Subject: Delivery robot for our restaurants and hotels

Hello,

We supply restaurants and hotels, and want an indoor delivery robot of our own. It has three shelves, a touchscreen for guests, and a small humanoid figure on top that turns and nods its head, waves and points. Staff should also be able to take the figure off with hand tools and let it run about on a reception desk on its own power. We expect to sell 120 a year.

The lowest shelf carries 10 kg and the two above it 5 kg each. Every shelf must take a half-size gastronorm tray (325 x 265 mm) with 180 mm of height above it. The robot works nine hours on a charge, charges at a dock, and can also be charged from a lead.

Our dining rooms are tight. It may be 550 mm wide at most, and must turn round on the spot in a 750 mm aisle. Staff want to see over it, so keep it under 1.6 m. Two people carry it up steps, so no more than 55 kg empty. It should travel at 1 m/s or better, climb 1 in 12 ramps and cross 8 mm door sills, fully loaded.

It must stop for people and at stair edges, have an emergency stop, and not run away down a ramp if the power fails. Drinks will be spilled on it. No cable may show. Staff will push it by hand when it is off, and lean on it: allow 100 N downward wherever they take hold.

We are aiming at a factory cost of 4,500 euros each, with no more than 25,000 euros for all tooling together.

Regards,
Head of Operations

# The design

**Loads, ramps and aisles**

1. **Cases.** I estimate 45 kg empty, so 65 kg laden. A 1 in 12 ramp is 4.8°; I size for 5°. The hard cases are a laden start on the ramp, a turn in the aisle, and a push high up on an empty robot.

**Turning in 750 mm and keeping grip**

2. **Driven wheels in the middle, a caster in each corner.** The farthest point from the turning centre is a corner of the rear safety edge, at 314 mm, so the robot turns within 628 mm. With the driven axle 150 mm farther back, the screen's lower edge would sweep about 450 mm, or 900 mm across, and fail.

3. **Sprung driven wheels.** On a rigid six-wheel base the middle wheels would hang about 7 mm clear at the foot of a 5° ramp. Each hub motor therefore sits on a trailing arm, 80 mm behind its pivot, which gives 7.8 mm down and 10.2 mm up. A coil spring above the axle is compressed from 110 to 98 mm: 12 × 7.1 N/mm = 85 N. With the 23 N wheel, each tyre presses on a level floor with at least 108 N whatever the payload. At full droop the spring gives 7.8 × 7.1 = 55 N less, which leaves 53 N. A damper and rubber stops complete each side.

4. **Hub motors of 150 mm.** Slope 56 N, rolling 13 N (taken as 2%) and a 1 m/s² start 65 N make 134 N. That is 134 × 0.075 / 2 = 5.0 N m a wheel, against 5.5 rated and 13 peak. The arm's pivot lies 52 mm above the floor and 80 mm ahead of the axle, so driving forward adds 52 / 80 of the pull to the tyres' load: grip is (216 + 87) × 0.6 = 182 N. At the foot of a ramp, with the wheels at full droop, it is only (106 + 87) × 0.6 = 116 N, so a laden start there at this rate may slip. The driver therefore ramps every start at 0.2 m/s²: 94 N at 75 kg, the most with ballast, against (106 + 61) × 0.6 = 100 N. More spring force would take load off the casters and make the robot less steady.

5. **Weight low.** The floor plate is 6.35 mm steel, 28.65 mm off the ground. The 100 mm high casters hang through openings in it from steel bridges, which also carry the tower on eight standoffs. The 4.4 kg battery lies 70 mm behind the axle and balances the screen and figure. Higher up I use aluminium: the 7.94 mm upper plate weighs about 2.5 kg, where steel would weigh 7.

**Shelves open to both sides**

6. **Two columns, front and rear.** Staff load from either side. A raised shelf is 2.28 mm aluminium sheet held at both ends: 50 N at mid-span over 406 mm gives about 16 MPa and 3 mm of sag. One mast with the same sheet as a cantilever would let the far edge drop by about 14 mm under the same load. Four 20 × 40 mm slotted posts, two in each column, take the load. Steel packers pass the screws' clamp through the plastic liners.

7. **Shelf room.** The flat tray floors are about 330 mm wide in the middle and 368 mm long, and 239 mm of pitch leaves 210 mm under the screw heads above. The lowest tray stands on five pillars and lifts off.

8. **A handrail round three sides of the deck.** Two 7.94 mm aluminium bearers carry it. A 100 N lean at a rear corner puts at most 140 N on a bearer's end: 140 × 59.9 / 173 mm³ = 48 MPa.

**Large covers on a small tooling budget**

9. **Vacuum-formed ABS.** One injection mould for a skirt could use up the 25,000 euros. Twelve formed pieces come from seven tools: both skirts share one, as do both end panels, both columns and all three trays. Small shapes are sintered in PA12 without tools.

**Seeing, stopping and staying dry**

10. **Sensors.** A laser scanner looks out through the gap under the front column. Depth cameras look forward and back. The front step sensor's middle beam meets the floor 0.97 m ahead of the casters. Rubber safety edges trigger a stop on contact.

11. **Stop circuit.** One contact of the stop switch brakes the wheels and cuts the figure's drives at once, without software. The other drops the contactor after 4 s. Without power, the turning motors brake on a 1 ohm resistor. A holding brake is left out; the robot can then still be pushed slowly by hand. But it also rolls on a ramp after an emergency stop, so each hub motor needs a spring-applied brake of at least 64 × 0.075 / 2 = 2.4 N m at 75 kg, with a hand release. Its room at the hub, its supply and a release that staff can reach have still to be worked out.

12. **Spills and cables.** Sponge cords lead liquid to the sides, a foam kerb surrounds the hatches in the upper plate, and the power and control boards are to be varnished, all but their sockets; the model doesn't show this yet. One trunk rises inside the front column to screen, stop switch and figure.

**A figure that also works alone**

13. **Joints.** Bus servos move every joint.
   - Shoulder lift and spread: a 0.18 kg arm held level needs 0.18 × 9.81 × 0.055 = 0.10 N m, against 0.3 rated. The elbow carries less.
   - Arm swing and neck turn have upright axes, so they work only against inertia and friction; 0.6 N m is rated.
   - Nod: a 0.65 kg head, 62 mm from its axis, needs at most 0.40 N m, against 0.6.
   - A 25 × 37 mm ball bearing locates the neck, and a sliding coupler keeps side load off the servo.

14. **Desk running.** Two gear motors give 0.06 / 0.015 = 4 N a wheel for a 2 kg figure, with a ball caster behind. On the robot these wheels hang free in wells. On a desk, sensors in the sole must stop them at the edge. How far ahead of the wheels they must look, and their leads and inputs on the body board, have still to be worked out.

**Making 120 a year**

- Floor plate, bridges, shelf carriers, brackets: laser-cut, bent where needed, mostly plated or coated.
- Trailing arms: milled 6061-T6. Pivot blocks: sawn and reamed.
- Standoffs, stays, spacers: turned bar and tube. Posts: sawn profile, tapped at the foot.
- Covers, trays, deck, head shell: formed with at least 3° of draft on walls, then trimmed or routed.
- Screen housing, bezels, figure's shells: sintered PA12, painted. The neck's bearing seats are machined after printing.
- Bosses and sockets: sawn ABS rod, so that they can be cemented to the covers.
- Bought: motors, servos, casters, dampers, battery, computers, displays, sensors, switches.

**Building it and getting back in**

1. Fit stays, trailing arms, dampers, springs and hub motors to the floor plate.
2. Add speakers, battery cradle and casters on their bridges, then the wired electronics shelf and the battery.
3. Snap on the pre-wired covers; four corner screws hold them.
4. Fit upper plate and posts, then liners, trunk and columns.
5. Add raised trays, deck carrier, rail, base cover, lowest tray, deck and screen.
6. Build the figure separately and bolt it down from below.

For service, the covers come off with the robot standing, the battery slides out at the rear, and the wheels come out downward.

**Check against the brief**

- 10 / 5 / 5 kg: met; raised carriers at 16 MPa, where 5052-H32 yields at about 160; the lowest tray's 100 N, all on one pillar, is 100 / 43 mm² = 2.3 MPa.
- Gastronorm tray and 180 mm: met for trays up to 210 − 180 = 30 mm deep; you have yet to tell us your trays' depth, and deeper ones need more pitch.
- Nine hours: to be tested. 518 Wh allows 57 W on average. At full current, computer, screen, lights and figure take 53 W, and rolling 13 W more, so the average must be worked out first, and the pack enlarged if it is over.
- Dock and lead charging: contacts and socket fitted; the dock itself is still to be designed, and docking to be tested.
- Width 482 mm, turning circle 628 mm, height 1,449 mm: met as drawn; the larger base must keep within 550 mm and the 750 mm aisle.
- 55 kg: estimated at 45 kg as drawn; to be weighed with the larger base and ballast. Handholds for carrying must be added.
- 1 m/s: motors met, 100 W / 5.5 N m × 0.075 m = 1.36 m/s; the limit for stairs leaves just 1.0 m/s, so the stopping test must bear it out.
- Ramp: motor torque met, 94 × 0.075 / 2 = 3.5 N m at 75 kg; laden grip to be tested, and if it slips, softer springs must press harder at full droop.
- 8 mm sill: wheel travel is enough; crossing to be tested.
- People and stairs: to be tested. At 1.2 m/s I estimate 0.5 m to stop on a dry floor and 0.86 m on a slippery one, plus 0.12 m for each 0.1 s of delay. On a slippery floor a delay of 0.1 s already uses up the 0.97 m. Top speed is therefore set to 1.0 m/s: 0.86 / 1.2² × 75 / 65 = 0.69 m with ballast, which leaves 0.28 s.
- Emergency stop: fitted on the deck, but not met on a ramp until the brakes are in and tested facing downhill, where braking takes load off the tyres.
- Power failure on a ramp: to be tested. It should creep at about 0.35 m/s, but it doesn't hold, so park it only on slopes under 2% until the brakes are in.
- Spills: to be tested. Hidden cables: met.
- 100 N lean: bearers met, at 48 of about 160 MPa; deck sheet, tray edges and screen mount to be tested.
- Pushing by hand when off: missed on the empty robot. At 0.35 m/s the resistor holds back 56 − 13 = 43 N; with 9 N of rolling that is 52 N at the rail, where 28 N lifts casters. The larger base must be sized for this push too.
- Removable figure: met, four screws and a plug; desk running not met until the edge sensors are in and tested.
- Cost: not costed; each robot, and the seven tools against 25,000 euros, must be priced before release. Shared forming tools, printed small parts and stock profile serve it.

Two weak spots remain. A push of about 28 N at the rail starts to lift a pair of casters on the empty robot: (441 − 216) × 0.137 / 1.09. At 441 × 0.137 / 1.09 = 55 N it goes over, so the casters must stand farther out in a larger, ballasted base, to be sized within the aisle and 55 kg, and push-tested. The driven wheels then need more droop, still with 108 N on each tyre on the level and 53 N at the end of it. The screen also overhangs the front safety edge by 26 mm, so scanner and camera must keep it off walls. The larger base must also put that edge ahead of the screen.

The model that follows has none of this yet. Next I redraw the base, and add wheel brakes and desk sensors; release waits for all three.

design.py (build123d, millimetres) builds the pieces and their assembly, and ends with product, the parts list, where each made piece names the folder of its shop programs. Its other words: bodies: what moves as one, the first standing still; joins: how the copies of a body hold; joints: a tree, each at 0 in the pose drawn; stops: copies that meet at the end of a range; loops: pins that close a linkage; rolls: how it runs on the floor; springs: their two ends; order: each copy with the way it comes from, and how far; show: about six seconds of the product at work; along: threaded on before the wire is fixed; carries: the load of its use; yearly: how many are made in a year; spec: the ratings, loads, sizes and flows of such a product; drives: what moves each axis; tools: tool points with their payload; harnesses: wires and cables with their ends, holds and runs, cut to length. Part 1 of 5:

FILE: design.py
"""Tray delivery robot with a small social robot seated on its deck. The screen faces -y; the robot's left is +x."""
import math
from functools import cache

from build123d import *


# Stock
THIN, SHEET, PLATE, THICK, HEAVY, BAR = 1.52, 2.28, 3.04, 4.76, 6.35, 7.94
PCB, BOARD_R, BOARD_HOLE = 1.6, 3, 3.2
CLEAR = {2: 2.4, 2.2: 2.5, 2.5: 2.9, 2.9: 3.3, 3: 3.4, 4: 4.5, 4.2: 4.6, 5: 5.5, 6: 6.6}
PILOT = {2.2: 1.7, 2.9: 2.3, 4.2: 3.3}
CLINCH_HOLE, LARGE_CLINCH_HOLE, STANDOFF_HOLE = 5.4, 6.4, 4.2  # self-clinching nuts M4 and M5, standoffs M3
COVER_WALL, TRAY_WALL = 3, 2.5
DRAFT = 3  # degrees on the walls of formed covers
TRIM, FORM_PLAY = 0.1, 0.3  # a trimmed rim stays this far off its seat, and a fitting this far off a formed cover

# Base: a plan of four long arcs and four corner arcs
BASE_X, BASE_Y, SIDE_R, END_R, CORNER_R = 241, 255, 1200, 560, 70
SKIRT_BOTTOM, SKIRT_TOP, SKIRT_EDGE, SHOULDER_R = 36, 260, 176, 14
PANEL_INSET, PANEL_TOP, PANEL_EDGE = 3.3, 253, 185
SKIRT_SCREW_Z = 139
LIGHT_X, LIGHT_Z, LIGHT_W, LIGHT_H = 140, 154, 15, 146
LIGHT_BOARD, LIGHT_BOARD_Y, LIGHT_SCREWS = (18, 164), 217, 77
EYE_Z, EYE_D, STEP_Z, STEP_WINDOW, STEP_NOSE = 195, 38, 228, (20, 15, 6), (10, 8)
STEP_TILT, STEP_BODY, STEP_EAR, STEP_SCREWS, REAR_STEP_Z = 15, (14, 10, 10), (7, 2), 10.5, 67  # the middle of the front sensor's fan meets the floor 970 ahead of the casters
PORT_Y, PORT_Z, PORT_W, PORT_H, PORT_PITCH = -122, 195, 56, 26, 28
DOCK_Y, DOCK_Z, DOCK_W, DOCK_H, DOCK_R = 260, 125, 100, 80, 8
CONTACT, CONTACT_Z, CONTACT_SCREWS, ROCKER_Z, ROCKER_WELL = (90, 12), (26, 2), 30, -23, 7
CONTACT_SLEEVE, CONTACT_WASHER, CONTACT_NUT, CONTACT_FLOAT = (6, 3.2, 4), (9, 3.2, 0.8), 2.4, 0.3  # each screw clamps metal only, and the dock plate floats under the washer
LUG_W, LUG_FOOT, LUG_T, LUG_ARM, LUG_BARB, LUG_PEG, PEG_D = 25, 4, 8, 3, 0.4, 17, 8.5  # the peg is the head of an M5 cap screw
BUMPER_Z, BUMPER_H, BUMPER_T, REAR_BUMPER_T, BUMPER_LEAD, BUMPER_HOLE = 28, 22, 10, 22, 43, 6  # the rear edge stands 12 beyond the contacts and the rail
BUMPER_X, SKIRT_NOTCH_Y, SKIRT_NOTCH_Z = 228, PANEL_EDGE - 1, BUMPER_Z + BUMPER_H + 1.5  # the safety edges run round the corners, through notches in the skirts

# Chassis
FLOOR_TOP, UPPER_Z, STANDOFF_D = 35, 297, 15.875
FLOOR_Z, UPPER_TOP = FLOOR_TOP - HEAVY, UPPER_Z + BAR
WHEEL_D, WHEEL_W, TRACK, AXLE_D, AXLE_FLATS, AXLE_END = 150, 45, 380, 15, 13, 122
SHAFT_Y, SHAFT_Z, SHAFT_D, TRAVEL = -80, 52, 16, (-5.5, 7.5)  # each wheel trails on an arm that swings so many degrees down and up: enough for a 10 mm sill and the foot of a 5 degree ramp
CARRIER_X, CARRIER_W, CARRIER_L, CARRIER_EYE, CARRIER_KNEE, CARRIER_LOW, CARRIER_HIGH = 144, 30, 134, 13, 48, 17, 45  # from the shaft
BUSH_D, BUSH_L, BUSH_FLANGE, END_PLAY = 18, 12, (24, 1), 0.1  # ISO 3547 flanged bush in an H7 bore
SHAFT_L = 2 * (CARRIER_X + BUSH_FLANGE[1] + END_PLAY) + CARRIER_W
BLOCK, BLOCK_SCREWS = (19.05, 44, 31.75), 15
BLOCK_X = CARRIER_X - BUSH_FLANGE[1] - END_PLAY - (CARRIER_W + BLOCK[0]) / 2
STAY_D, STAY_L = 12.7, 160
DAMPER_D, DAMPER_TUBE, DAMPER_ROD, DAMPER_EYE, DAMPER_SLEEVE, DAMPER_THREAD = 15, 72, (6, 60), 13, (8, 5.3, 20), 12
DAMPER_X = CARRIER_X - (CARRIER_W + DAMPER_SLEEVE[2]) / 2
DAMPER_FOOT, DAMPER_HEAD = (24, 89), (-50, 168)  # y and z of its pins, on the arm and on the post
STAYS = ((CARRIER_X, 41), (DAMPER_X - (DAMPER_SLEEVE[2] + STAY_D) / 2, DAMPER_HEAD[0]))  # the stay with the stops and the damper's post carry the spring cap
CLAMP_L, CLAMP_SCREWS, CAP_SCREWS = 52, 17, 25
FORK_W, FORK_Y, AXLE_SLOT, CLAMP_THREAD, SEAT_THREAD, END_THREAD = 15, 116, 15.1, 14, 10, 16
SPRING_D, SPRING_WIRE, SPRING_COILS, SPRING_FREE = 29, 3.5, 13, 110
SPRING_Z = SHAFT_Z + CARRIER_HIGH
SPRING_L = FLOOR_TOP + STAY_L - SPRING_Z
STOP_D, STOP_BORE, DROOP_STOP_L, BUMP_STOP_L = 25, 12, 21.5, 81
CASTER_X, CASTER_Y, CASTER_D, CASTER_W, CASTER_H, TRAIL, CASTER_BOLTS, CASTER_HOLE = 159, 157, 75, 24, 100, 20, 22, 122
SPACERS, SPACER_BORE, SPACER_L, BRIDGE_EDGE = ((102, 204), (196, 93), (94, 125)), 6.35, CASTER_H - FLOOR_TOP, 10
BRIDGE_TOP = CASTER_H + HEAVY
STANDOFF_L = UPPER_Z - BRIDGE_TOP
BATTERY, BATTERY_Y, BATTERY_PLAY, STRAP_W, STRAP_SCREWS = (130, 190, 110), 70, 0.8, 80, (77, 28)  # behind the axle, it balances the screen and the humanoid
CRADLE_W, CRADLE_H, CRADLE_SCREWS = 170, 36, (40, 112)
BATTERY_Z = FLOOR_TOP + CRADLE_H + SHEET
PAD, PAD_SQUEEZED, PAD_RISE = (90, 30, 3), 2, 43
GATE, GATE_Y, GATE_Z, GATE_SCREW = (100, 70), BATTERY[1] / 2 + PAD_SQUEEZED, 54, 38
SPEAKER_X, SPEAKER_Y, SPEAKER_SCREWS = 40, -165, 26.5
SHELF_Z = FLOOR_TOP + STAY_L + THICK
SHELF_TOP = SHELF_Z + PLATE
SHELF_X, SHELF_FRONT, SHELF_BACK = 155, -168, 190
DRIVER, DRIVER_Y, COMPUTER, COMPUTER_Y = (130, 86, 28), 0, (130, 70, 30), -92
POWER_BOARD, POWER_Y, CONTROL_BOARD, CONTROL_Y, BOARD_EDGE, BOARD_STANDOFF = (170, 80), 91, (130, 46), 156, 5, 10
CABLE_PORTS, CABLE_PORT_D = ((110, 0), (-110, 0), (-118, 140), (118, -140)), 32
HATCH_W, HATCHES, HATCH_R, DRIVER_HOLE = 172, ((20, 144), (-96, -20)), 10, 8
KERB_W, KERB_H = 6, 5
TIE_X, TIE_Y, TIE_POST, TRUNK_TIE = 120, (104, 32, -32, -104), 86, -108
SCANNER_Y, SCANNER_Z, SCANNER_WEB, SCANNER_SCREWS = -178, 262.8, -143, 14
BAFFLE_Y, BAFFLE_W, BAFFLE_H, BAFFLE_SCREWS = (141, 168), 384, 36, (128, 14)
CAMERA, CAMERA_BACK = (42, 23), -220
REAR_EYE_Z = SHELF_Z + SHELF_TOP - EYE_Z  # the same bracket, turned over on top of the shelf

# Tower
PILLAR_L = 35
COVER_X, COVER_R, COVER_CORNER, COVER_EDGE_R, COVER_BOTTOM = 218, 900, 45, 11, 261
COVER_TOP = UPPER_TOP + PILLAR_L + COVER_WALL
SCAN_GAP_Y, COVER_NOTCH_X, COVER_NOTCH_Z = -166, 106, 331
BAY_Y, LINER = 203, 2.5
SEAL_D, SEAL_L, SEAL_SQUEEZE, SEAL_DROP = 8, 316, 2.4, 5  # a sponge cord between the cover's edge and each liner leads spills off to the sides
PACKER_D, POST_FACE = 15, BAY_Y + PLATE  # steel packers, thicker than the liner, take the clamp of the frame's screws through it
COLUMN_X, COLUMN_Y, COLUMN_TOP, COLUMN_EDGE_R = 122, 237, 1080, 8
FOOT_X, FOOT_TOP, FOOT_R, EAR_X, EAR_H, EAR_R, EAR_TIP_R = 172, 345, 30, 153, 21, 20, 10
POST, POST_X, POST_L, POST_SLOTS = (40, 20), 50, 767, 10  # 20 x 40 profile with 6 mm slots
POST_Y = POST_FACE + POST[1] / 2
BOSS_X, BOSS_D, SOCKET_BORE = 95, 14, 9
GUSSET_L, GUSSET_SCREW, FLANGE_W, FLANGE_H, FLANGE_SCREW = 25, 17, 210, 25, 16
TRAY_X, TRAY_Y, TRAY_CORNER, TRAY_H, TRAY_RIM, TRAY_DEPTH, TRAY_PITCH = 183, 202, 58, 33, 11, 10, 239
TRAY_Z = [COVER_TOP + k * TRAY_PITCH for k in range(3)]
TRAY_BOSS_L = TRAY_H - TRAY_DEPTH - TRAY_WALL
DECK_X, DECK_Y, DECK_H, DECK_CORNER = 132, 240, 30, 26
DECK_TOP, DECK_BOSS_L = COLUMN_TOP + DECK_H, DECK_H - TRAY_WALL
RAIL_D, RAIL_WALL, RAIL_X, RAIL_BOW_R, RAIL_BOW, RAIL_CORNER = 19.05, 4.76, 177, 1300, 9, 57
RAIL_SCREW = 6  # degrees along the bow
BEARER_W, BEARER_SCREW = 22, 110
STOP_BUTTON, STOP_HOLE = (-62, 130), 22.5  # IEC 60947-5-1 panel hole, 22.3 +0.4
TRUNK_Y, TRUNK_HOLE = 217, 18
SCREEN_W, SCREEN_H, SCREEN_T, SCREEN_R, SCREEN_WALL, BEZEL_T = 247, 197, 22, 13, 2, 4
SCREEN_FLOOR = 3
SCREEN_Y, SCREEN_Z, SCREEN_TILT = -276, 1063, 7
ACTIVE, ACTIVE_DROP, TOUCH_PANEL, SCREEN_CAMERA, SCREEN_LAMP = (217, 136), 6, (229, 150, 6), 81, -80
TOUCH_PLAY, GASKET_T, GASKET_SQUEEZED, FOAM_PAD_D = 1, 1, 0.8, 12  # the panel lies between a foam gasket and four foam pads
TOUCH_FRONT = -SCREEN_WALL - GASKET_SQUEEZED
TOUCH_BACK = TOUCH_FRONT - TOUCH_PANEL[2]
VESA, MOUNT, MOUNT_DROP, MOUNT_Z, MOUNT_SCREWS, MOUNT_SPIGOT, MOUNT_HOLE = 75, 100, 40, 1020, (40, 18), 13, 24  # VESA 75

# Humanoid, measured from the middle of its underside
SEAT_Y, SEAT_H, SEAT_HOLE = -40, 10, 22
INLET, INLET_BODY = (34, 48), (17, 9)
DESK_SWITCH, DESK_BALL_Y, DESK_BALL_D, DESK_CUP = (70, 95), 39, 8, (12, 8)
SHELL, GAP, FIT, BOND = 1.6, 0.5, 0.15, 0.3  # BOND: play of a printed seat, which epoxy fills
TORSO = ((4, 90, 80), (22, 92, 82), (45, 91, 81), (70, 88, 78), (95, 84, 74), (116, 80, 69), (132, 76, 62), (143, 71, 52), (149, 65, 37), (152, 56, 21))  # z, half width, half depth
TORSO_FULL, TORSO_WALL, SOLE_T, CHEST_DOT = 2.3, 2, 3, (-66, 120)
NECKLINE, SEAM_W, SEAM_DEPTH = (42, 50), 1, 0.5
TORSO_TIES, WHEEL_WELL = (78, 58), (62, -30, 11)
DESK_WHEEL_D, DESK_WHEEL_W, DESK_TYRE, DESK_MOTOR_X = 30, 8, 3, 54
SMALL_SERVO = dict(length=24, width=13, height=17, horn=10, flats=7, horn_t=2.5, socket=(5, 7.5))
LARGE_SERVO = dict(length=34, width=20, height=23, horn=14, flats=10, horn_t=3, socket=(8, 11.5))
HORN_GAP, HORN_PLAY = 2.5, 0.1
SERVO_TOP, FRAME_X, SERVO_SCREWS, TIE_PEG = 96.5, 40, (0, 18), 19.2
FRAME_TOP = SERVO_TOP - LARGE_SERVO["height"]
CELLS, BODY_BOARD, BODY_BOARD_AT = (70, 38, 38), (92, 52), (26, 42)
CELL_BAR_Y, CELL_BAR_T, CELL_PAD_X = 13, 3, 25  # a bar holds the cells down through two foam pads
CELL_BAR_Z = SOLE_T + CELLS[2] + PAD_SQUEEZED
SWING_X, SHOULDER_X, SHOULDER_Z, UPPER_ARM, FOREARM = 55, 107, 125, 48, 62
DRUM_R, DRUM_LOW, DRUM_HIGH, DRUM_NOSE, LIFT_SERVO_X, STEM_D, PIVOT_D, PIVOT_BORE = 21, -22, 16, 31.5, 7, 24, 12, 8.6
HUB_D, SPOKE_ANGLE, KNUCKLE_SEAM, COLLAR = 14, 60, -24, (26, 28)
LIFT, OVERTRAVEL, LIFT_LUG, LIFT_LUG_D = (-200, 70), 3, (20, 24), 27.6  # a lug on the stem meets a block in the drum just past each end of the lift
LIFT_STOP_ANGLE = (360 + LIFT[0] - LIFT[1]) / 2 - OVERTRAVEL
BALL_R, KNUCKLE, WAIST_R, ELBOW_R, ELBOW_HALF, FIST_R = 23, 13, 20.5, 21, 12, 28
BEARING_Z, NECK_BEARING = 138, (25, 37, 7)  # 6805
JOURNAL_D, BEARING_SEAT = NECK_BEARING[0] - 0.02, NECK_BEARING[1] + 0.02  # g6 and H7, cut after printing
CLIP_D, CLIP_T, CLIP_GROOVE = 28.5, 1.2, (23, 1.3)  # crescent ring for a 25 shaft, under the bearing
CLIP_TOP = BEARING_Z - 0.1
COUPLER_D, COUPLER_WEB, TONGUE, NECK_FLOAT = 20, 2, (4, 4), 1  # an Oldham disc passes the servo's torque to the neck, and no other load
HORN_TOP = SERVO_TOP + HORN_GAP + LARGE_SERVO["horn_t"]
NECK_END = HORN_TOP + COUPLER_WEB + NECK_FLOAT
NECK_PAD_Z = HORN_TOP + COUPLER_WEB + TONGUE[1] + PAD_SQUEEZED  # a foam pad keeps the disc down on the horn
NECK_D, NECK_HALF, NECK_R, NOD_Z, HEAD_Z = 46, 16, 21, 186, 248
NECK_TURN, TURN_PEG_R, TURN_PEG_H, TURN_PEG_ANGLE = 40, 19.5, 3.5, 24  # a peg on the bearing's seat meets the ends of a track under the neck's collar
TURN_TRACK_ANGLE = 2 * (NECK_TURN + OVERTRAVEL) + TURN_PEG_ANGLE
HEAD_X, HEAD_H, HEAD_DEPTH, HEAD_FULL, HEAD_WALL, HEAD_RIM = 101, 81, 122, 2.6, 2, -36
NECK_NOTCH = (25, 38, 14)  # half width, rear end, corner radius
FACE_Y, GLASS, FACE_CAMERA_Z = -52, (95, 75, 1.5), 57
FACE_PANEL, MICROPHONE_X = (164.9, 100, 7.4), 16  # the standard 7 inch panel, with its touch sensor
EAR_Y, EAR_D, EAR_OUT, EAR_HOLE = 6, 66, 109, 3.5
HEAD_TURN, ARM_BACK, ARM_OUT = 6, 7, 12


def four(x, y):
    return [(x, y), (-x, y), (-x, -y), (x, -y)]


def board_holes(size):
    return four(size[0] / 2 - BOARD_EDGE, size[1] / 2 - BOARD_EDGE)


def flange_holes(size):
    return four(size[0] / 2 + 7, size[1] / 2 - 12)


def corner_centre():
    """Where the base's corner arc has its centre: it touches the side arc and the end arc."""
    x, y = BASE_X - CORNER_R, BASE_Y - CORNER_R
    for _ in range(12):
        x = BASE_X - SIDE_R + math.sqrt((SIDE_R - CORNER_R) ** 2 - y * y)
        y = BASE_Y - END_R + math.sqrt((END_R - CORNER_R) ** 2 - x * x)
    return x, y


def end_y(x, crown, inset=0):
    """How far out an end arc with that crown lies at x."""
    return crown - END_R + math.sqrt((END_R - inset) ** 2 - x * x)


def turn_to(x, y):
    return math.degrees(math.atan2(y, x))


def facing(at, way, across=None):
    """A place whose z points along way."""
    return Plane(origin=at, z_dir=way, x_dir=across).location


X, Y, Z = Vector(1, 0, 0), Vector(0, 1, 0), Vector(0, 0, 1)
SIDES, AXIS = (1, -1), [(0, 0)]
CUT, KEEP = Mode.SUBTRACT, Mode.INTERSECT
ENDS = [Rot(0, 0, 0), Rot(0, 0, 180)]
STANDOFFS = four(165, 105) + four(98, 104)
TRAY_BOSSES = four(105, 130) + AXIS
DECK_BOSSES = four(92, 165)
DECK_PROPS = [(STOP_BUTTON[0] + s * 30, STOP_BUTTON[1]) for s in SIDES] + [(50, 100)]  # they take a blow on the stop button
SEAT_BOLTS = four(58, 22)[:2] + four(28, 55)[2:]
SOLE_SCREWS = four(14, 69)
FRAME_FEET = [(s * (FRAME_X + 8), y) for s in SIDES for y in (-8, 8)]
FACE_SCREWS = four(45, 56)
CORNERS = [Pos(x, y) * Rot(0, 0, turn_to(x / abs(x), y / abs(y))) for x, y in four(*corner_centre())]
TAB_R, TAB_W = CORNER_R - PANEL_INSET - COVER_WALL - 0.55, 16
SKIRT_LUGS = [Pos(BASE_X - SIDE_R, 0, FLOOR_TOP) * Rot(0, 0, a) * Pos(SIDE_R - COVER_WALL - 0.07, 0) for a in (4.5, -4.5)]
PANEL_LUGS = [Pos(0, END_R - BASE_Y, FLOOR_TOP) * Rot(0, 0, a - 90) * Pos(END_R - PANEL_INSET - COVER_WALL - 0.14, 0) for a in (8, -8)]
LUG_PEGS = [e * p * Pos(-LUG_PEG, 0) for e in ENDS for p in SKIRT_LUGS + PANEL_LUGS]
RAIL_SCREWS = four(RAIL_X - RAIL_BOW_R * (1 - math.cos(math.radians(RAIL_SCREW))), RAIL_BOW_R * math.sin(math.radians(RAIL_SCREW)))
BEARER_SCREWS = four(BEARER_SCREW, RAIL_SCREWS[0][1])
CARRIER_TOPS = [*TRAY_Z[1:], COLUMN_TOP]
SCREW_ROWS = [UPPER_TOP + GUSSET_SCREW, *(z - FLANGE_SCREW for z in CARRIER_TOPS)]
POST_SCREWS = [(s * (POST_X + POST_SLOTS), z) for z in SCREW_ROWS for s in SIDES] + [(s * (POST_X - POST_SLOTS), SCREW_ROWS[0]) for s in SIDES]
SHELL_SCREWS = [(s * BOSS_X, z) for z in SCREW_ROWS for s in SIDES]
BOSS_SLOPE = math.degrees(math.asin(BOSS_X / (END_R - COVER_WALL)))
COLUMN_BOSS_L = end_y(BOSS_X, COLUMN_Y, COVER_WALL) - BAY_Y - LINER - 0.06
SCANNER_FEET = [(s * 60, SCANNER_WEB - 15) for s in SIDES]
CAMERA_FEET = [(s * 11, SHELF_FRONT + 10) for s in SIDES]
SCREEN = Pos(0, SCREEN_Y, SCREEN_Z) * Rot(90 - SCREEN_TILT, 0, 0)
BEZEL_SCREWS = [facing((s * 108, 85, 3 - SCREEN_T), -Z) for s in SIDES] + [facing((s * 80, -SCREEN_H / 2, -11), -Y) for s in SIDES]
PORT = Pos(BASE_X - SIDE_R + math.sqrt(SIDE_R ** 2 - PORT_Y ** 2), PORT_Y, PORT_Z) * facing((0, 0, 0), X, Y)
PORT_FLOOR = -6
DOCK = facing((0, DOCK_Y, DOCK_Z), Y, -X)
CONTACT_STUDS = [(s * CONTACT_SCREWS, z) for z in CONTACT_Z for s in SIDES]
CONTACT_BACK = -1 - CONTACT_SLEEVE[2] - CONTACT_WASHER[2]
STEP_AIM = Rot(STEP_TILT, 0, 0)
STEP_BACK, STEP_SEAT = -STEP_NOSE[1] - STEP_BODY[2], STEP_EAR[1] - STEP_BODY[1] / 2
STEP_HOLES = [(s * STEP_SCREWS, STEP_BACK + 4) for s in SIDES]
MICROPHONES = [(s * MICROPHONE_X, FACE_CAMERA_Z) for s in SIDES]


class Block(BasePartObject):
    """A box between two values of x, of y and of z."""

    def __init__(self, x, y, z, mode=Mode.ADD):
        spans = [sorted(v) if isinstance(v, tuple) else (-v, v) for v in (x, y, z)]
        super().__init__(Solid.make_box(*(b - a for a, b in spans), Plane([a for a, _ in spans])), mode=mode)


class Rod(BasePartObject):
    """A cylinder from one point to another; a cone if end_d is given."""

    def __init__(self, d, start, end, mode=Mode.ADD, end_d=None):
        way = Vector(end) - Vector(start)
        plane = Plane(origin=start, z_dir=way)
        super().__init__(Solid.make_cone(d / 2, end_d / 2, way.length, plane) if end_d else Solid.make_cylinder(d / 2, way.length, plane), mode=mode)


def along_z(d, points, z0, z1, mode=CUT, end_d=None):
    with Locations(*[(x, y, 0) for x, y in points]):
        Rod(d, (0, 0, z0), (0, 0, z1), mode, end_d)


def along_y(d, points, y0, y1, mode=CUT, end_d=None):
    with Locations(*[(x, 0, z) for x, z in points]):
        Rod(d, (0, y0, 0), (0, y1, 0), mode, end_d)


def along_x(d, points, x0, x1, mode=CUT, end_d=None):
    with Locations(*[(0, y, z) for y, z in points]):
        Rod(d, (x0, 0, 0), (x1, 0, 0), mode, end_d)


def slab(outline, z0, z1, mode=Mode.ADD, on=Plane.XY):
    """Extrudes a sketch between two heights above a plane."""
    extrude(on.offset(z0) * outline, z1 - z0, dir=on.z_dir, mode=mode)


def rounded(w, h, r, at=AXIS):
    with BuildSketch() as sketch:
        with Locations(*at):
            RectangleRounded(w, h, r)
    return sketch.sketch


def slot(w, h, at=AXIS):
    with BuildSketch() as sketch:
        with Locations(*at):
            SlotOverall(max(w, h), min(w, h), rotation=90 * (h > w))
    return sketch.sketch


def outline(*points):
    with BuildSketch() as sketch:
        with BuildLine():
            Polyline(*points, close=True)
        make_face()
    return sketch.sketch


def hexagon(flats, at=AXIS):
    with BuildSketch() as sketch:
        with Locations(*at):
            RegularPolygon(flats / 2, 6, major_radius=False)
    return sketch.sketch


def pillow(half_x, half_y, side_r, end_r, corner_r, inset=0):
    """A plan with bowed sides, bowed or straight ends, and round corners."""
    with BuildSketch() as sketch:
        Rectangle(3 * half_x, 3 * half_y if end_r else 2 * (half_y - inset))
        for s in SIDES:
            with Locations(Location((s * (half_x - side_r), 0), 90)):
                Circle(side_r - inset, mode=KEEP)
            if end_r:
                with Locations((0, s * (half_y - end_r))):
                    Circle(end_r - inset, mode=KEEP)
        fillet(sketch.vertices(), corner_r - inset)
    return sketch.sketch


def oval(half_x, half_y, full):
    """An oval that is fuller than an ellipse (full = 2)."""
    turns = [math.radians(100 + 20 * k) for k in range(18)]
    reach = [(abs(math.cos(t)) ** full + abs(math.sin(t)) ** full) ** (-1 / full) for t in turns]
    with BuildSketch() as sketch:
        with BuildLine():
            add(Edge.make_spline([Vector(half_x * r * math.cos(t), half_y * r * math.sin(t)) for r, t in zip(reach, turns)], periodic=True, parameters=list(range(19))))
        make_face()
    return sketch.sketch


def bent(t, *middle):
    """The section of sheet whose middle runs through these square corners; the inside radius is one thickness."""
    points = [Vector(p) for p in middle]
    ways = [(b - a).normalized() for a, b in zip(points, points[1:])]
    lefts = [Z.cross(w) * t / 2 for w in ways]
    shifts = [lefts[0], *(a + b for a, b in zip(lefts, lefts[1:])), lefts[-1]]
    with BuildSketch() as sketch:
        add(outline(*[p - s for p, s in zip(points, shifts)], *[p + s for p, s in zip(points, shifts)][::-1]))
        for p, s, a, b in zip(points[1:], shifts[1:], ways, ways[1:]):
            for corner, r in ((p + s * a.cross(b).Z, t), (p - s * a.cross(b).Z, 2 * t)):
                fillet(sketch.vertices().sort_by_distance(corner)[0], r)
    return sketch.sketch


def turned(*points, mode=Mode.ADD):
    """Revolves a profile of (radius, z) about z."""
    revolve(Plane.XZ * outline(*points), Axis.Z, mode=mode)


def half(whole, plane, keep):
    with BuildPart() as part:
        add(whole)
        split(bisect_by=plane, keep=keep)
    return part.part


def mirrored(piece):
    with BuildPart() as part:
        add(piece)
        mirror(about=Plane.YZ, mode=Mode.REPLACE)
    return part.part


def sleeve(d, bore, length):
    with BuildPart() as part:
        Rod(d, (0, 0, 0), (0, 0, length))
        along_z(bore, AXIS, 0, length)
    return part.part


# Covers of the base

@cache
def hull(inset, top, edge, way, wall=0):
    """The base's body, with a ledge that falls by the draft from edge outward along way; with wall, the room inside."""
    lean = math.radians(DRAFT)
    with BuildPart() as part:
        slab(pillow(BASE_X, BASE_Y, SIDE_R, END_R, CORNER_R, inset + wall), 0, top + 40)
        split(bisect_by=Plane(origin=Vector(way) * edge + Z * (top - wall), z_dir=Z * math.cos(lean) + Vector(way) * math.sin(lean)), keep=Keep.BOTTOM)
        fillet(part.faces().sort_by(Axis.Z)[-1].edges(), SHOULDER_R - wall)
    return part.part


def skirt_body(wall=0):
    return hull(0, SKIRT_TOP, SKIRT_EDGE, (1, 0, 0), wall)


def panel_body(wall=0):
    return hull(PANEL_INSET, PANEL_TOP, PANEL_EDGE, (0, -1, 0), wall)


def corner_screw_holes():
    with Locations(*CORNERS):
        along_x(CLEAR[4], [(0, SKIRT_SCREW_Z)], CORNER_R - 12, CORNER_R + 2)


@cache
def make_right_skirt():
    with BuildPart() as part:
        add(skirt_body())
        add(skirt_body(COVER_WALL), mode=CUT)
        Block((SKIRT_EDGE, 300), 300, (SKIRT_BOTTOM, 300), KEEP)
        for s in SIDES:
            Block(300, (s * SKIRT_NOTCH_Y, s * 300), (0, SKIRT_NOTCH_Z), CUT)
        corner_screw_holes()
    return part.part


def port_window():
    return slot(PORT_W, PORT_H, [(PORT_Y, PORT_Z)])


def make_left_skirt():
    with BuildPart() as part:
        add(make_right_skirt())
        slab(port_window(), BASE_X - 20, BASE_X + 1, CUT, Plane.YZ)
    return part.part


@cache
def end_panel():
    with BuildPart() as part:
        add(panel_body())
        add(panel_body(COVER_WALL), mode=CUT)
        Block(300, (-300, -PANEL_EDGE), (SKIRT_BOTTOM, 300), KEEP)
        corner_screw_holes()
        along_y(BUMPER_HOLE, [(0, BUMPER_LEAD)], -BASE_Y, 20 - BASE_Y)
    return part.part


def front_windows():
    with BuildSketch() as sketch:
        add(slot(LIGHT_W, LIGHT_H, [(s * LIGHT_X, LIGHT_Z) for s in SIDES]))
        with Locations((0, EYE_Z)):
            Circle(EYE_D / 2)
        add(rounded(*STEP_WINDOW, [(0, STEP_Z)]))
    return sketch.sketch


def dock_window():
    return rounded(DOCK_W, DOCK_H, DOCK_R, [(0, DOCK_Z)])


def make_front_panel():
    with BuildPart() as part:
        add(end_panel())
        slab(front_windows(), BASE_Y - 40, BASE_Y, CUT, Plane.XZ)
    return part.part


def make_rear_panel():
    with BuildPart() as part:
        add(end_panel())
        slab(dock_window(), BASE_Y - 40, BASE_Y, CUT, Plane.XZ)
        slab(rounded(*STEP_WINDOW, [(0, REAR_STEP_Z)]), BASE_Y - 40, BASE_Y, CUT, Plane.XZ)
        along_y(EYE_D, [(0, REAR_EYE_Z)], -BASE_Y, 20 - BASE_Y)
    return part.part


def end_face(inset, mode):
    """The cylinder of the base's front, that far inside the skirts' outline."""
    along_z(2 * (END_R - inset), [(0, END_R - BASE_Y)], 0, 300, mode)


def make_light_diffuser():
    middle, screws = [(LIGHT_X, LIGHT_Z)], [(LIGHT_X, LIGHT_Z + s * LIGHT_SCREWS) for s in SIDES]
    with BuildPart() as part:
        slab(rounded(LIGHT_BOARD[0] + 4, LIGHT_BOARD[1], 4, middle), LIGHT_BOARD_Y, BASE_Y, on=Plane.XZ)
        end_face(PANEL_INSET + COVER_WALL + 0.05, KEEP)
        slab(slot(LIGHT_W - 0.6, LIGHT_H - 0.6, middle), LIGHT_BOARD_Y, BASE_Y, on=Plane.XZ)
        end_face(PANEL_INSET - 1, KEEP)
        slab(rounded(LIGHT_W - 1, LIGHT_H - 2, 2, middle), LIGHT_BOARD_Y, LIGHT_BOARD_Y + 8, CUT, Plane.XZ)  # room for the LEDs
        along_y(PILOT[2.9], screws, -LIGHT_BOARD_Y, -LIGHT_BOARD_Y - 9.5)
    return part.part


def make_camera_bezel():
    face = BASE_Y - PANEL_INSET
    with BuildPart() as part:
        along_y(EYE_D + 8, [(0, EYE_Z)], 2 - face, -face - 2.5, Mode.ADD)
        fillet(part.edges().sort_by(Axis.Y)[0], 2)
        end_face(PANEL_INSET - FORM_PLAY, CUT)
        along_y(EYE_D - 0.4, [(0, EYE_Z)], 6 - face, -face - 1, Mode.ADD)
        along_y(EYE_D - 10, [(0, EYE_Z)], 6 - face, -face - 2.5, end_d=EYE_D - 2)
    return part.part


def make_sensor_holder():
    """Its oblong spigot is keyed in the panel's window, and its two sloping cheeks aim the step sensor. z points out of the panel, y up."""
    (w, h, r), wide = STEP_WINDOW, STEP_BODY[0] / 2 + STEP_EAR[0]
    with BuildPart() as part:
        slab(rounded(2 * w, h + 1, 2), -7.5, 0)
        with Locations(STEP_AIM):
            Block(wide, (STEP_SEAT, STEP_SEAT + 8.5), (STEP_BACK, -4))
        along_y(2 * (END_R - PANEL_INSET - COVER_WALL - 0.05), [(0, PANEL_INSET - END_R)], -20, 20, KEEP)
        slab(rounded(w - 2 * FIT, h - 2 * FIT, r), -6, 0)
        chamfer(part.edges().group_by(Axis.Z)[-1], 0.4)
        with Locations(STEP_AIM):
            Block(STEP_BODY[0] / 2 + BOND, 10, (STEP_BACK, GAP - STEP_NOSE[1]), CUT)
            along_z(STEP_NOSE[0] + 2 * BOND, AXIS, -STEP_NOSE[1], 4)
            along_y(PILOT[2.2], STEP_HOLES, STEP_SEAT, STEP_SEAT + 9)
    return part.part


def make_port_plate():
    """A dished oval in the left skirt, for the charging socket and the start button."""
    skirt = PORT.inverse() * Pos(BASE_X - SIDE_R, 0) * Rot(0, 0, 90)
    with BuildPart() as part:
        slab(slot(PORT_W + 8, PORT_H + 8), -6, 6)
        with Locations(skirt):
            along_z(2 * (SIDE_R + FORM_PLAY), AXIS, 0, 300)
        slab(slot(PORT_W - 0.4, PORT_H - 0.4), PORT_FLOOR - 2.4, 6)
        with Locations(skirt):
            along_z(2 * SIDE_R + 3, AXIS, 0, 300, KEEP)
        slab(slot(PORT_W - 4, PORT_H - 4), PORT_FLOOR, 7, CUT)
        along_z(16.3, [(s * PORT_PITCH / 2, 0) for s in SIDES], -10, 0)
    return part.part


def make_dock_plate():
    rocker = [(0, ROCKER_Z)]
    with BuildPart() as part:
        slab(rounded(DOCK_W + 12, DOCK_H + 12, 14), -13, 0)
        chamfer(part.edges().group_by(Axis.Z)[-1], 3)
        with Locations(DOCK.inverse() * ENDS[1]):
            end_face(PANEL_INSET - FORM_PLAY, CUT)
        slab(rounded(DOCK_W - 2 * FIT, DOCK_H - 2 * FIT, DOCK_R), -15, -1)
        slab(rounded(DOCK_W - 5, DOCK_H - 5, 6), -15, -4, CUT)
        slab(slot(CONTACT[0] + 0.6, CONTACT[1] + 0.6, [(0, z) for z in CONTACT_Z]), -1, 0, CUT)
        along_z(12, CONTACT_STUDS, CONTACT_FLOAT - 1 - CONTACT_SLEEVE[2], -4, Mode.ADD)
        along_z(CONTACT_SLEEVE[0] + 2 * CONTACT_FLOAT, CONTACT_STUDS, -6, 0)
        slab(rounded(40, 30, 6, rocker), -ROCKER_WELL - 2, -4)  # the switch's barbs grip a wall of 2
        slab(rounded(36, 24, 4, rocker), -ROCKER_WELL, 0, CUT)  # a well, so that neither the dock nor a wall can touch the rocker
        Block(9.6, (ROCKER_Z - 6.45, ROCKER_Z + 6.45), (-15, 0), CUT)  # 19.2 x 12.9 for a rocker switch
    return part.part


def make_dock_contact():
    screws = [(s * CONTACT_SCREWS, 0) for s in SIDES]
    with BuildPart() as part:
        slab(slot(*CONTACT), 0, PLATE)
        along_z(CLEAR[3], screws, 0, PLATE)
        along_z(CLEAR[3], screws, PLATE - 1.7, PLATE, end_d=6.8)
    return part.part


def make_panel_lug():
    """A fork on a cover's foot. It snaps over a peg on the floor plate, and comes off with a pull."""
    r, tip = PEG_D / 2, -LUG_PEG - 6
    throat = r - LUG_BARB
    with BuildPart() as part:
        Block((-LUG_FOOT, 0), LUG_W / 2, (0, LUG_T))
        Block((tip, 0), r + LUG_ARM, (0, LUG_T))
        fillet(part.edges().filter_by(Axis.Z).group_by(Axis.X)[1].sort_by(Axis.Y)[1:3], 1.5)
        slab(rounded(40, 2 * throat, 2, [(-LUG_FOOT - 20, 0)]), 0, LUG_T, CUT)
        along_z(PEG_D + 0.2, [(-LUG_PEG, 0)], 0, LUG_T)
        slab(outline((tip, throat + 1.6), (tip + 3.2, throat), (tip + 3.2, -throat), (tip, -throat - 1.6)), 0, LUG_T, CUT)
    return part.part


@cache
def cover_body(wall=0):
    with BuildPart() as part:
        extrude(Plane.XY.offset(COVER_BOTTOM - 10) * pillow(COVER_X, BAY_Y, COVER_R, None, COVER_CORNER, wall), COVER_TOP - COVER_BOTTOM + 10 - wall, taper=DRAFT)
        fillet(part.faces().sort_by(Axis.Z)[-1].edges(), COVER_EDGE_R - wall)
    return part.part


def make_base_cover():
    with BuildPart() as part:
        add(cover_body())
        add(cover_body(COVER_WALL), mode=CUT)
        Block(300, 300, (0, COVER_BOTTOM), CUT)
        Block(300, (-300, SCAN_GAP_Y), (0, UPPER_Z), CUT)  # the scanner's gap
        for s in SIDES:
            Block(COVER_NOTCH_X, (s * 180, s * 300), (0, COVER_NOTCH_Z), CUT)  # behind the column's foot
        along_z(CLEAR[4], TRAY_BOSSES, COVER_TOP - 5, COVER_TOP)
    return part.part


# Columns, trays and deck

def column_outline(inset, bottom, foot_x):
    """A column seen from the front: a flared foot, a straight shaft and two small ears."""
    right = [(foot_x, bottom), (foot_x, FOOT_TOP - inset), (COLUMN_X - inset, FOOT_TOP - inset), (COLUMN_X - inset, COLUMN_TOP - EAR_H + inset),
             (EAR_X - inset, COLUMN_TOP - EAR_H + inset), (EAR_X - inset, COLUMN_TOP - inset)]
    with BuildSketch() as sketch:
        add(outline(*right, *[(-x, z) for x, z in right[::-1]]))
        for (x, z), r in zip(right[2:], (FOOT_R + inset, EAR_R + inset, EAR_TIP_R - inset, EAR_TIP_R - inset)):
            fillet([sketch.vertices().sort_by_distance((s * x, z))[0] for s in SIDES], r)
    return sketch.sketch


@cache
def column_body(wall=0):
    past = 12
    with BuildPart() as part:
        extrude(Plane.XZ.offset(BAY_Y - past) * column_outline(wall - past * math.tan(math.radians(DRAFT)), UPPER_Z - 20 + wall, FOOT_X + 12 - wall), 60, dir=-Y, taper=DRAFT)
        along_z(2 * (END_R - wall), [(0, END_R - COLUMN_Y)], 0, 1200, KEEP)
        fillet(part.faces().filter_by(GeomType.CYLINDER).sort_by(SortBy.AREA)[-1].edges(), COLUMN_EDGE_R - wall)
    return part.part


@cache
def make_rear_column():
    with BuildPart() as part:
        add(column_body())
        add(column_body(COVER_WALL), mode=CUT)
        Block(FOOT_X, (-300, -BAY_Y - 2 * TRIM), (UPPER_Z, 1200), KEEP)
    return part.part


MOUNT_HOLES = [(x, MOUNT_Z + z) for x, z in four(*MOUNT_SCREWS)]


def make_front_column():
    with BuildPart() as part:
        add(make_rear_column())
        along_y(MOUNT_SPIGOT + 1, MOUNT_HOLES, -POST_Y, -COLUMN_Y - 1)  # behind the screen
        along_y(MOUNT_HOLE, [(0, MOUNT_Z)], -POST_Y, -COLUMN_Y - 1)
        along_z(TRUNK_HOLE, [(0, -TRUNK_Y)], COLUMN_TOP - 8, COLUMN_TOP + 1)  # under the deck
    return part.part


def make_column_liner():
    with BuildPart() as part:
        slab(column_outline(COVER_WALL + 0.7, UPPER_TOP + 0.5, FOOT_X - 14), 0, LINER)
        slab(rounded(36, 52, 8, [(0, UPPER_TOP)]), 0, LINER, CUT)  # cable way
        along_z(PACKER_D + 0.1, POST_SCREWS, 0, LINER)
        along_z(CLEAR[4.2], SHELL_SCREWS, 0, LINER)
    return part.part


def make_post_packer():
    return sleeve(PACKER_D, CLEAR[5], PLATE)


def tray_plan(inset=0):
    return pillow(TRAY_X, TRAY_Y, COVER_R, None, TRAY_CORNER, inset)


@cache
def tray_body(wall=0):
    past, slope = 10, 25
    with BuildPart() as part:
        extrude(Plane.XY.offset(-past) * tray_plan(wall - past * math.tan(math.radians(DRAFT))), TRAY_H + past - wall, taper=DRAFT)
        extrude(Plane.XY.offset(TRAY_H - wall).reverse() * tray_plan(TRAY_RIM - wall * math.tan(math.radians(45 - slope / 2))), TRAY_DEPTH, taper=slope, mode=CUT)
        flats = part.faces().filter_by(Plane.XY).sort_by(Axis.Z)
        fillet(flats[1].edges(), 3 + wall)
        fillet(part.faces().sort_by(Axis.Z)[-1].edges(), 5 - wall)
    return part.part


def make_tray():
    with BuildPart() as part:
        add(tray_body())
        add(tray_body(TRAY_WALL), mode=CUT)
        split(bisect_by=Plane.XY.offset(TRIM))
    return part.part


@cache
def deck_body(wall=0):
    past = 10
    with BuildPart() as part:
        extrude(Plane.XY.offset(-past) * pillow(DECK_X, DECK_Y, 2 * SIDE_R, END_R, DECK_CORNER, wall - past * math.tan(math.radians(DRAFT))), DECK_H + past - wall, taper=DRAFT)
        fillet(part.faces().sort_by(Axis.Z)[-1].edges(), 7 - wall)
    return part.part


DECK_BOLTS = [(x, SEAT_Y + y) for x, y in SEAT_BOLTS]
DECK_INLET = (INLET[0], SEAT_Y + INLET[1])
DECK_HOLES = ((CLEAR[4], DECK_BOLTS), (SEAT_HOLE, [DECK_INLET]), (STOP_HOLE, [STOP_BUTTON]))


def make_deck():
    with BuildPart() as part:
        add(deck_body())
        add(deck_body(TRAY_WALL), mode=CUT)
        split(bisect_by=Plane.XY.offset(TRIM))
        for d, points in DECK_HOLES:
            along_z(d, points, DECK_H - 5, DECK_H)
    return part.part


RAIL_END = Pos(RAIL_X - RAIL_BOW_R, 0) * Rot(0, 0, -RAIL_BOW) * Pos(RAIL_BOW_R, 0)
RAIL_LEAD = 10
RAIL_BACK = 2 * (RAIL_X - RAIL_BOW_R + (RAIL_BOW_R - RAIL_CORNER) * math.cos(math.radians(RAIL_BOW)))


def make_rail():
    with BuildPart() as part:
        with BuildLine() as path:
            run = Line((RAIL_END * Pos(0, -RAIL_LEAD)).position, RAIL_END.position)
            run = JernArc(run @ 1, run % 1, RAIL_BOW_R, 2 * RAIL_BOW)
            run = JernArc(run @ 1, run % 1, RAIL_CORNER, 90 - RAIL_BOW)
            run = Line(run @ 1, run @ 1 - X * RAIL_BACK)
            run = JernArc(run @ 1, run % 1, RAIL_CORNER, 90 - RAIL_BOW)
            run = JernArc(run @ 1, run % 1, RAIL_BOW_R, 2 * RAIL_BOW)
            Line(run @ 1, run @ 1 + (run % 1) * RAIL_LEAD)
        with BuildSketch(Plane(RAIL_END * facing((0, -RAIL_LEAD, 0), Y, X))):
            Circle(RAIL_D / 2)
            Circle(RAIL_D / 2 - RAIL_WALL, mode=CUT)
        sweep(path=path.wire())
        along_z(4, RAIL_SCREWS, -RAIL_D, 0)  # M4
    return part.part


# Touchscreen: x to the right, y up, z out of the glass

def touch_outline(size, grow=0, r=1):
    return rounded(size[0] + 2 * grow, size[1] + 2 * grow, r, [(0, -ACTIVE_DROP)])


def make_screen_gasket():
    with BuildPart() as part:
        slab(touch_outline(TOUCH_PANEL), 0, GASKET_T)
        slab(touch_outline(ACTIVE, TOUCH_PLAY), 0, GASKET_T, CUT)
    return part.part


def make_foam_pad():
    with BuildPart() as part:
        Rod(FOAM_PAD_D, (0, 0, 0), (0, 0, PAD[2]))
    return part.part


def make_screen_bezel():
    inner = SCREEN_WALL + 0.25
    with BuildPart() as part:
        slab(rounded(SCREEN_W, SCREEN_H, SCREEN_R), -BEZEL_T, 0)
        fillet(part.edges().group_by(Axis.Z)[-1], 3)
        slab(rounded(SCREEN_W - 2 * inner, SCREEN_H - 2 * inner, SCREEN_R - inner), -BEZEL_T - 2, -BEZEL_T)
        slab(rounded(SCREEN_W - 8, SCREEN_H - 8, SCREEN_R - 4), -BEZEL_T - 2, -SCREEN_WALL, CUT)
        slab(touch_outline(TOUCH_PANEL, TOUCH_PLAY + 1.8, 2), -6, -SCREEN_WALL)
        slab(touch_outline(TOUCH_PANEL, TOUCH_PLAY), -6, -SCREEN_WALL, CUT)
        slab(touch_outline(ACTIVE, TOUCH_PLAY / 2), -3, 0, CUT)
        along_z(7, [(0, SCREEN_CAMERA), (SCREEN_LAMP, SCREEN_CAMERA)], -SCREEN_WALL, 0, end_d=9)
        with Locations(*BEZEL_SCREWS[:2]):
            along_z(8, AXIS, -2, 3 - SCREEN_T + SCREEN_WALL, Mode.ADD)
        for place in BEZEL_SCREWS[2:]:
            Block((place.position.X - 6, place.position.X + 6), (SCREEN_WALL - SCREEN_H / 2, 13 - SCREEN_H / 2), (-15.5, -SCREEN_WALL))
        with Locations(*BEZEL_SCREWS):
            along_z(PILOT[2.9], AXIS, -1, -11)
    return part.part


VESA_HOLES = [(x, y - MOUNT_DROP) for x, y in four(VESA / 2, VESA / 2)]
SCREEN_PROPS = [(x, y - ACTIVE_DROP) for x, y in four(107, 67)]


def make_screen_back():
    with BuildPart() as room:
        slab(rounded(SCREEN_W - 2 * SCREEN_WALL, SCREEN_H - 2 * SCREEN_WALL, SCREEN_R - SCREEN_WALL), SCREEN_FLOOR - SCREEN_T, 0)
        fillet(room.edges().group_by(Axis.Z)[0], 3)
    with BuildPart() as part:
        slab(rounded(SCREEN_W, SCREEN_H, SCREEN_R), -SCREEN_T, -BEZEL_T)
        fillet(part.edges().group_by(Axis.Z)[0], 5)
        add(room.part, mode=CUT)
        along_z(FOAM_PAD_D, SCREEN_PROPS, 1 - SCREEN_T, TOUCH_BACK - PAD_SQUEEZED, Mode.ADD)  # props for the pads behind the panel's corners
        with Locations(*BEZEL_SCREWS[:2]):
            along_z(10, AXIS, 2, -2, Mode.ADD)
            along_z(6.4, AXIS, 0, 4)
        with Locations(*BEZEL_SCREWS):
            along_z(CLEAR[2.9], AXIS, 0, -3)
        along_z(CLEAR[4], VESA_HOLES, -SCREEN_T, -10)
        along_z(44, [(0, -MOUNT_DROP)], -SCREEN_T, -10)
        slab(slot(3, 22, [(8 * k, 70) for k in range(-6, 7)]), -SCREEN_T, -10, CUT)  # vents
    return part.part


def make_screen_mount():
    back, post = Plane(SCREEN * Pos(0, 0, -SCREEN_T)), -POST_Y - POST[1] / 2
    with BuildPart() as part:
        slab(rounded(MOUNT, MOUNT, 10, [(0, -MOUNT_DROP)]), -40, 0, on=back)
        slab(rounded(MOUNT - 40, MOUNT - 8, 6, [(0, -MOUNT_DROP)]), -40, 0, CUT, back)
        along_z(2 * (END_R + GAP), [(0, END_R - COLUMN_Y)], 0, 1200)
        along_y(MOUNT_SPIGOT, MOUNT_HOLES, post, post - 14, Mode.ADD)
        along_y(CLEAR[5], MOUNT_HOLES, post, post - 6)
        along_y(10.2, MOUNT_HOLES, post - 5.2, post - 60)
        with Locations(back):
            along_z(5, VESA_HOLES, 0, -8)  # for heat-set inserts M4
    return part.part


# Humanoid: servos. The output stands on z, the case lies below z = 0, and its tail points along x.

def servo_outline(servo, play=0):
    r = servo["width"] / 2 + play
    tail = servo["length"] - servo["width"] / 2 + play
    with BuildSketch() as sketch:
        Circle(r)
        Rectangle(tail, 2 * r, align=(Align.MIN, Align.CENTER))
        fillet(sketch.vertices().group_by(Axis.X)[-1], 1.5)
    return sketch.sketch


def horn_outline(servo, play=0):
    with BuildSketch() as sketch:
        Circle(servo["horn"] / 2 + play)
        Rectangle(20, servo["flats"] + 2 * play, mode=KEEP)
    return sketch.sketch

def servo_case(servo):
    x, depth = servo["socket"]
    with BuildPart() as part:
        slab(servo_outline(servo), -servo["height"], 0)
        chamfer(part.edges().filter_by(Plane.XY), 0.4)
        along_z(5.1, AXIS, -5, 0)
        for s in SIDES:  # two JST SH sockets on one bus
            Block((x - 2.1, x + 2.1), (s * servo["width"] / 2, s * (servo["width"] / 2 - 2.6)), (-depth - 1.5, -depth + 1.5), CUT)
        if servo is LARGE_SERVO:
            along_z(2, [(x, 0) for x in SERVO_SCREWS], -servo["height"], 5 - servo["height"])
    return part.part


def servo_horn(servo):
    top = HORN_GAP + servo["horn_t"]
    with BuildPart() as part:
        slab(horn_outline(servo), HORN_GAP, top)
        chamfer(part.edges().group_by(Axis.Z)[-1], 0.3)
        Rod(5, (0, 0, -4.9), (0, 0, HORN_GAP))
        along_z(2, AXIS, top - 6, top)
    return part.part


def make_arm_servo():
    return servo_case(SMALL_SERVO)


def make_arm_servo_horn():
    return servo_horn(SMALL_SERVO)


def make_body_servo():
    return servo_case(LARGE_SERVO)


def make_body_servo_horn():
    return servo_horn(LARGE_SERVO)


def servo_pocket(servo, place):
    slab(servo_outline(servo, FIT), -servo["height"] - FIT, FIT, CUT, Plane(place))
    with Locations(place):
        along_z(servo["horn"] + 1, AXIS, 0, HORN_GAP + 3)


def horn_socket(servo, place, screw=False):
    """The keyed seat of a horn, and the counterbore of its M2 x 6 centre screw."""
    top = HORN_GAP + servo["horn_t"]
    slab(horn_outline(servo, HORN_PLAY), HORN_GAP - 1, top, CUT, Plane(place))
    if screw:
        with Locations(place):
            along_z(CLEAR[2], AXIS, top, top + 2)
            along_z(4.8, AXIS, top + 2, top + 16)


def horn_screw(servo, place):
    return place * Pos(0, 0, HORN_GAP + servo["horn_t"] + 2)


SEAM_GRIP = 3.5  # under the head of each 2.2 x 9.5 screw that closes two half shells


def seam_screws(points, along=along_y, way=1):
    along(PILOT[2.2], points, 0, -7 * way)
    along(CLEAR[2.2], points, 0, SEAM_GRIP * way)
    along(4.7, points, SEAM_GRIP * way, 40 * way)


# Humanoid: arms. Each link is drawn whole about its own joint, and parted into two shells.

SWING_SERVO = facing((0, 0, SERVO_TOP - SHOULDER_Z), Z, -X)
LIFT_SERVO = facing((LIFT_SERVO_X, 0, 0), X, -Z)
SPREAD_SERVO = facing((0, SHELL + FIT - KNUCKLE, 0), -Y, Z)
ELBOW_SERVO = facing((ELBOW_HALF - SHELL - FIT, 0, 0), X, Z)
DRUM_SCREWS, KNUCKLE_SCREWS = [(-14.5, 9), (13, -17.5)], [(8, -12), (-8, -12)]
ARM_SCREWS, FIST_SCREWS = [(13, -24.5), (-13, -24.5), (0, -UPPER_ARM - 13)], [(12, -29), (-12, -29)]


def stop_sector(span, inside_d, outside_d, middle):
    """A lug or block of the lift's stop; its middle lies so many degrees about x from the top."""
    section = outline((span[0], inside_d / 2), (span[1], inside_d / 2), (span[1], outside_d / 2), (span[0], outside_d / 2))
    revolve(Rot(middle - LIFT_STOP_ANGLE / 2, 0, 0) * (Plane.XZ * section), Axis.X, LIFT_STOP_ANGLE)


@cache
def shoulder_drum():
    track = (LIFT_LUG[0] - GAP, LIFT_LUG[1] + GAP)
    with BuildPart() as room:
        along_z(2 * (DRUM_R - SHELL), AXIS, -13, DRUM_HIGH - SHELL, Mode.ADD)
        Block((-DRUM_R, LIFT_SERVO_X - SMALL_SERVO["height"] + 2), DRUM_R, 30, CUT)
        Block((LIFT_SERVO_X - 2.5, LIFT_SERVO_X + 1.4), 3, (5, 30), CUT)
    with BuildPart() as part:
        along_z(2 * DRUM_R, AXIS, DRUM_LOW, DRUM_HIGH, Mode.ADD)
        along_x(STEM_D + 7, AXIS, 0, DRUM_NOSE, Mode.ADD)
        fillet(part.edges().sort_by(Axis.X)[-1], 2)
        along_z(PIVOT_D, AXIS, DRUM_HIGH, DRUM_HIGH + 2.5, Mode.ADD)
        along_z(18, AXIS, SERVO_TOP + HORN_GAP - SHOULDER_Z, DRUM_LOW, Mode.ADD)
        add(room.part, mode=CUT)
        along_x(STEM_D + GAP, AXIS, LIFT_SERVO_X + 1.4, DRUM_NOSE)
        along_x(STEM_D + 3.6, AXIS, COLLAR[0] - GAP / 2, COLLAR[1] + GAP / 2)
        along_x(LIFT_LUG_D + 0.6, AXIS, LIFT_SERVO_X + 10, track[1])
        stop_sector(track, STEM_D + GAP, LIFT_LUG_D + 2, 180)
        along_z(PIVOT_BORE, AXIS, 10, 30)
        servo_pocket(SMALL_SERVO, LIFT_SERVO)
        horn_socket(LARGE_SERVO, SWING_SERVO)
        seam_screws(DRUM_SCREWS)
    return part.part


@cache
def shoulder_knuckle():
    drum = SWING_X - SHOULDER_X
    hub = drum + LIFT_SERVO_X + HORN_GAP
    with BuildPart() as room:
        Sphere(BALL_R - SHELL, rotation=(90, 0, 0))
        Block(30, (5.5 - KNUCKLE, KNUCKLE - SHELL), (-30, 12), KEEP)
        along_y(7.4, KNUCKLE_SCREWS, -20, 20)
    with BuildPart() as part:
        Sphere(BALL_R, rotation=(90, 0, 0))
        Block(30, KNUCKLE, 30, KEEP)
        along_x(STEM_D, AXIS, drum + 20, -15, Mode.ADD)
        along_x(STEM_D + 3, AXIS, drum + COLLAR[0], drum + COLLAR[1], Mode.ADD)  # collar, caught in the drum
        stop_sector([drum + x for x in LIFT_LUG], STEM_D - 1, LIFT_LUG_D, -sum(LIFT) / 2)
        along_y(PIVOT_D, AXIS, KNUCKLE, KNUCKLE + 2.5, Mode.ADD)
        add(room.part, mode=CUT)
        with BuildSketch(Plane.YZ.offset(drum + 20)):
            Circle(STEM_D / 2 - SHELL)
        extrude(amount=-13 - drum - 20, mode=CUT)
        along_x(HUB_D, AXIS, hub, hub + 5, Mode.ADD)
        spoke = outline((hub, 2), (hub + 10, 2), (hub + 18, STEM_D / 2 - 1), (hub + 18, STEM_D / 2 - 0.4), (hub, STEM_D / 2 - 0.4))
        revolve(Rot(-SPOKE_ANGLE / 2, 0, 0) * (Plane.XZ * spoke), Axis.X, SPOKE_ANGLE)  # one spoke, which leaves the lead its way
        along_y(PIVOT_BORE, AXIS, 8, 20)
        servo_pocket(SMALL_SERVO, SPREAD_SERVO)
        horn_socket(SMALL_SERVO, Pos(drum, 0, 0) * LIFT_SERVO)
        seam_screws(KNUCKLE_SCREWS)
    return part.part


def upper_arm_profile(wall=0):
    with BuildSketch(Plane.XZ) as sketch:
        with BuildLine():
            ball = CenterArc((0, 0), BALL_R - wall, 90, -105)
            elbow = CenterArc((0, -UPPER_ARM), ELBOW_R - wall, 0, -90)
            Spline(ball @ 1, (WAIST_R - wall, -UPPER_ARM / 2), elbow @ 0, tangents=(ball % 1, elbow % 0))
            Line(elbow @ 1, ball @ 0)
        make_face()
    return sketch.sketch


@cache
def upper_arm():
    fork, rim, step = KNUCKLE + GAP, -14, 19.5 - UPPER_ARM
    with BuildPart() as room:
        revolve(upper_arm_profile(SHELL), Axis.Z)
        Block(30, (-30, fork + SHELL), (rim + 1, 30), CUT)
        for x in ((6.5, 30), (-4.5, -30)):
            Block(x, 30, (-90, step + SHELL), CUT)
        along_y(7, ARM_SCREWS, -30, 30)
    with BuildPart() as part:
        revolve(upper_arm_profile(), Axis.Z)
        add(room.part, mode=CUT)
        Block(30, fork, (rim, 30), CUT)
        for s in SIDES:
            Block((s * ELBOW_HALF, s * 30), 30, (-90, step), CUT)
        along_x(8, [(0, -UPPER_ARM)], -ELBOW_HALF, -ELBOW_HALF - 4, Mode.ADD)
        along_y(PIVOT_D + GAP, AXIS, fork, fork + SHELL + 0.5)
        servo_pocket(SMALL_SERVO, Pos(0, 0, -UPPER_ARM) * ELBOW_SERVO)
        horn_socket(SMALL_SERVO, SPREAD_SERVO, screw=True)
        seam_screws(ARM_SCREWS)
    return part.part


def fist_profile(wall=0):
    with BuildSketch(Plane.XZ) as sketch:
        with BuildLine():
            side = FilletPolyline((0, 18 - wall), (FIST_R - 4 - wall, 18 - wall), (FIST_R + 1 - wall, wall - FOREARM), (0, wall - FOREARM), radius=21 - wall)
            Line(side @ 0, side @ 1)
        make_face()
    return sketch.sketch


@cache
def forearm():
    fork, cuff, wrist = ELBOW_HALF + GAP, -19.5, -37
    with BuildPart() as creases:
        Block(40, 40, (wrist - 0.7, wrist + 0.7))
        with GridLocations(1, 12, 1, 3):
            Block(40, 0.7, (-70, wrist - 6))
        revolve(fist_profile(1), Axis.Z, mode=CUT)
    with BuildPart() as room:
        revolve(fist_profile(2.4), Axis.Z)
        Block(40, 40, (cuff - 4, 30), CUT)
        along_x(7.4, FIST_SCREWS, -40, 40)
    with BuildPart() as corner:
        Block(40, (-40, 0), (0, 30))
        along_x(37, AXIS, -40, 40)
    with BuildPart() as thumb:
        Rod(15, (0, -21, wrist + 5), (0, -25, wrist - 17))
        fillet(thumb.edges().filter_by(GeomType.CIRCLE), 6.5)
    with BuildPart() as part:
        revolve(fist_profile(), Axis.Z)
        add(creases.part, mode=CUT)
        add(thumb.part)
        add(room.part, mode=CUT)
        Block(fork, (-40, 0), (cuff, 30), CUT)
        Block(fork, 40, (-4, 30), CUT)
        along_x(2 * (ELBOW_R + 0.8), AXIS, -fork, fork)
        Block(40, (-40, -17.5), (cuff, 30), CUT)
        add(corner.part, mode=CUT)
        along_z(14, AXIS, cuff - 6, cuff)
        along_x(8.4, AXIS, -fork, -fork - 4)
        horn_socket(SMALL_SERVO, ELBOW_SERVO, screw=True)
        seam_screws(FIST_SCREWS, along_x, -1)
    return part.part


def cover_part(whole, seam, mode):
    """A link whose back is a cover from the seam upward: the link without it (CUT), or the cover (KEEP)."""
    with BuildPart() as part:
        add(whole)
        Block(40, (0, 40), (seam, 300), mode)
    return part.part


def make_drum_front():
    return cover_part(shoulder_drum(), DRUM_LOW, CUT)


def make_drum_back():
    return cover_part(shoulder_drum(), DRUM_LOW, KEEP)
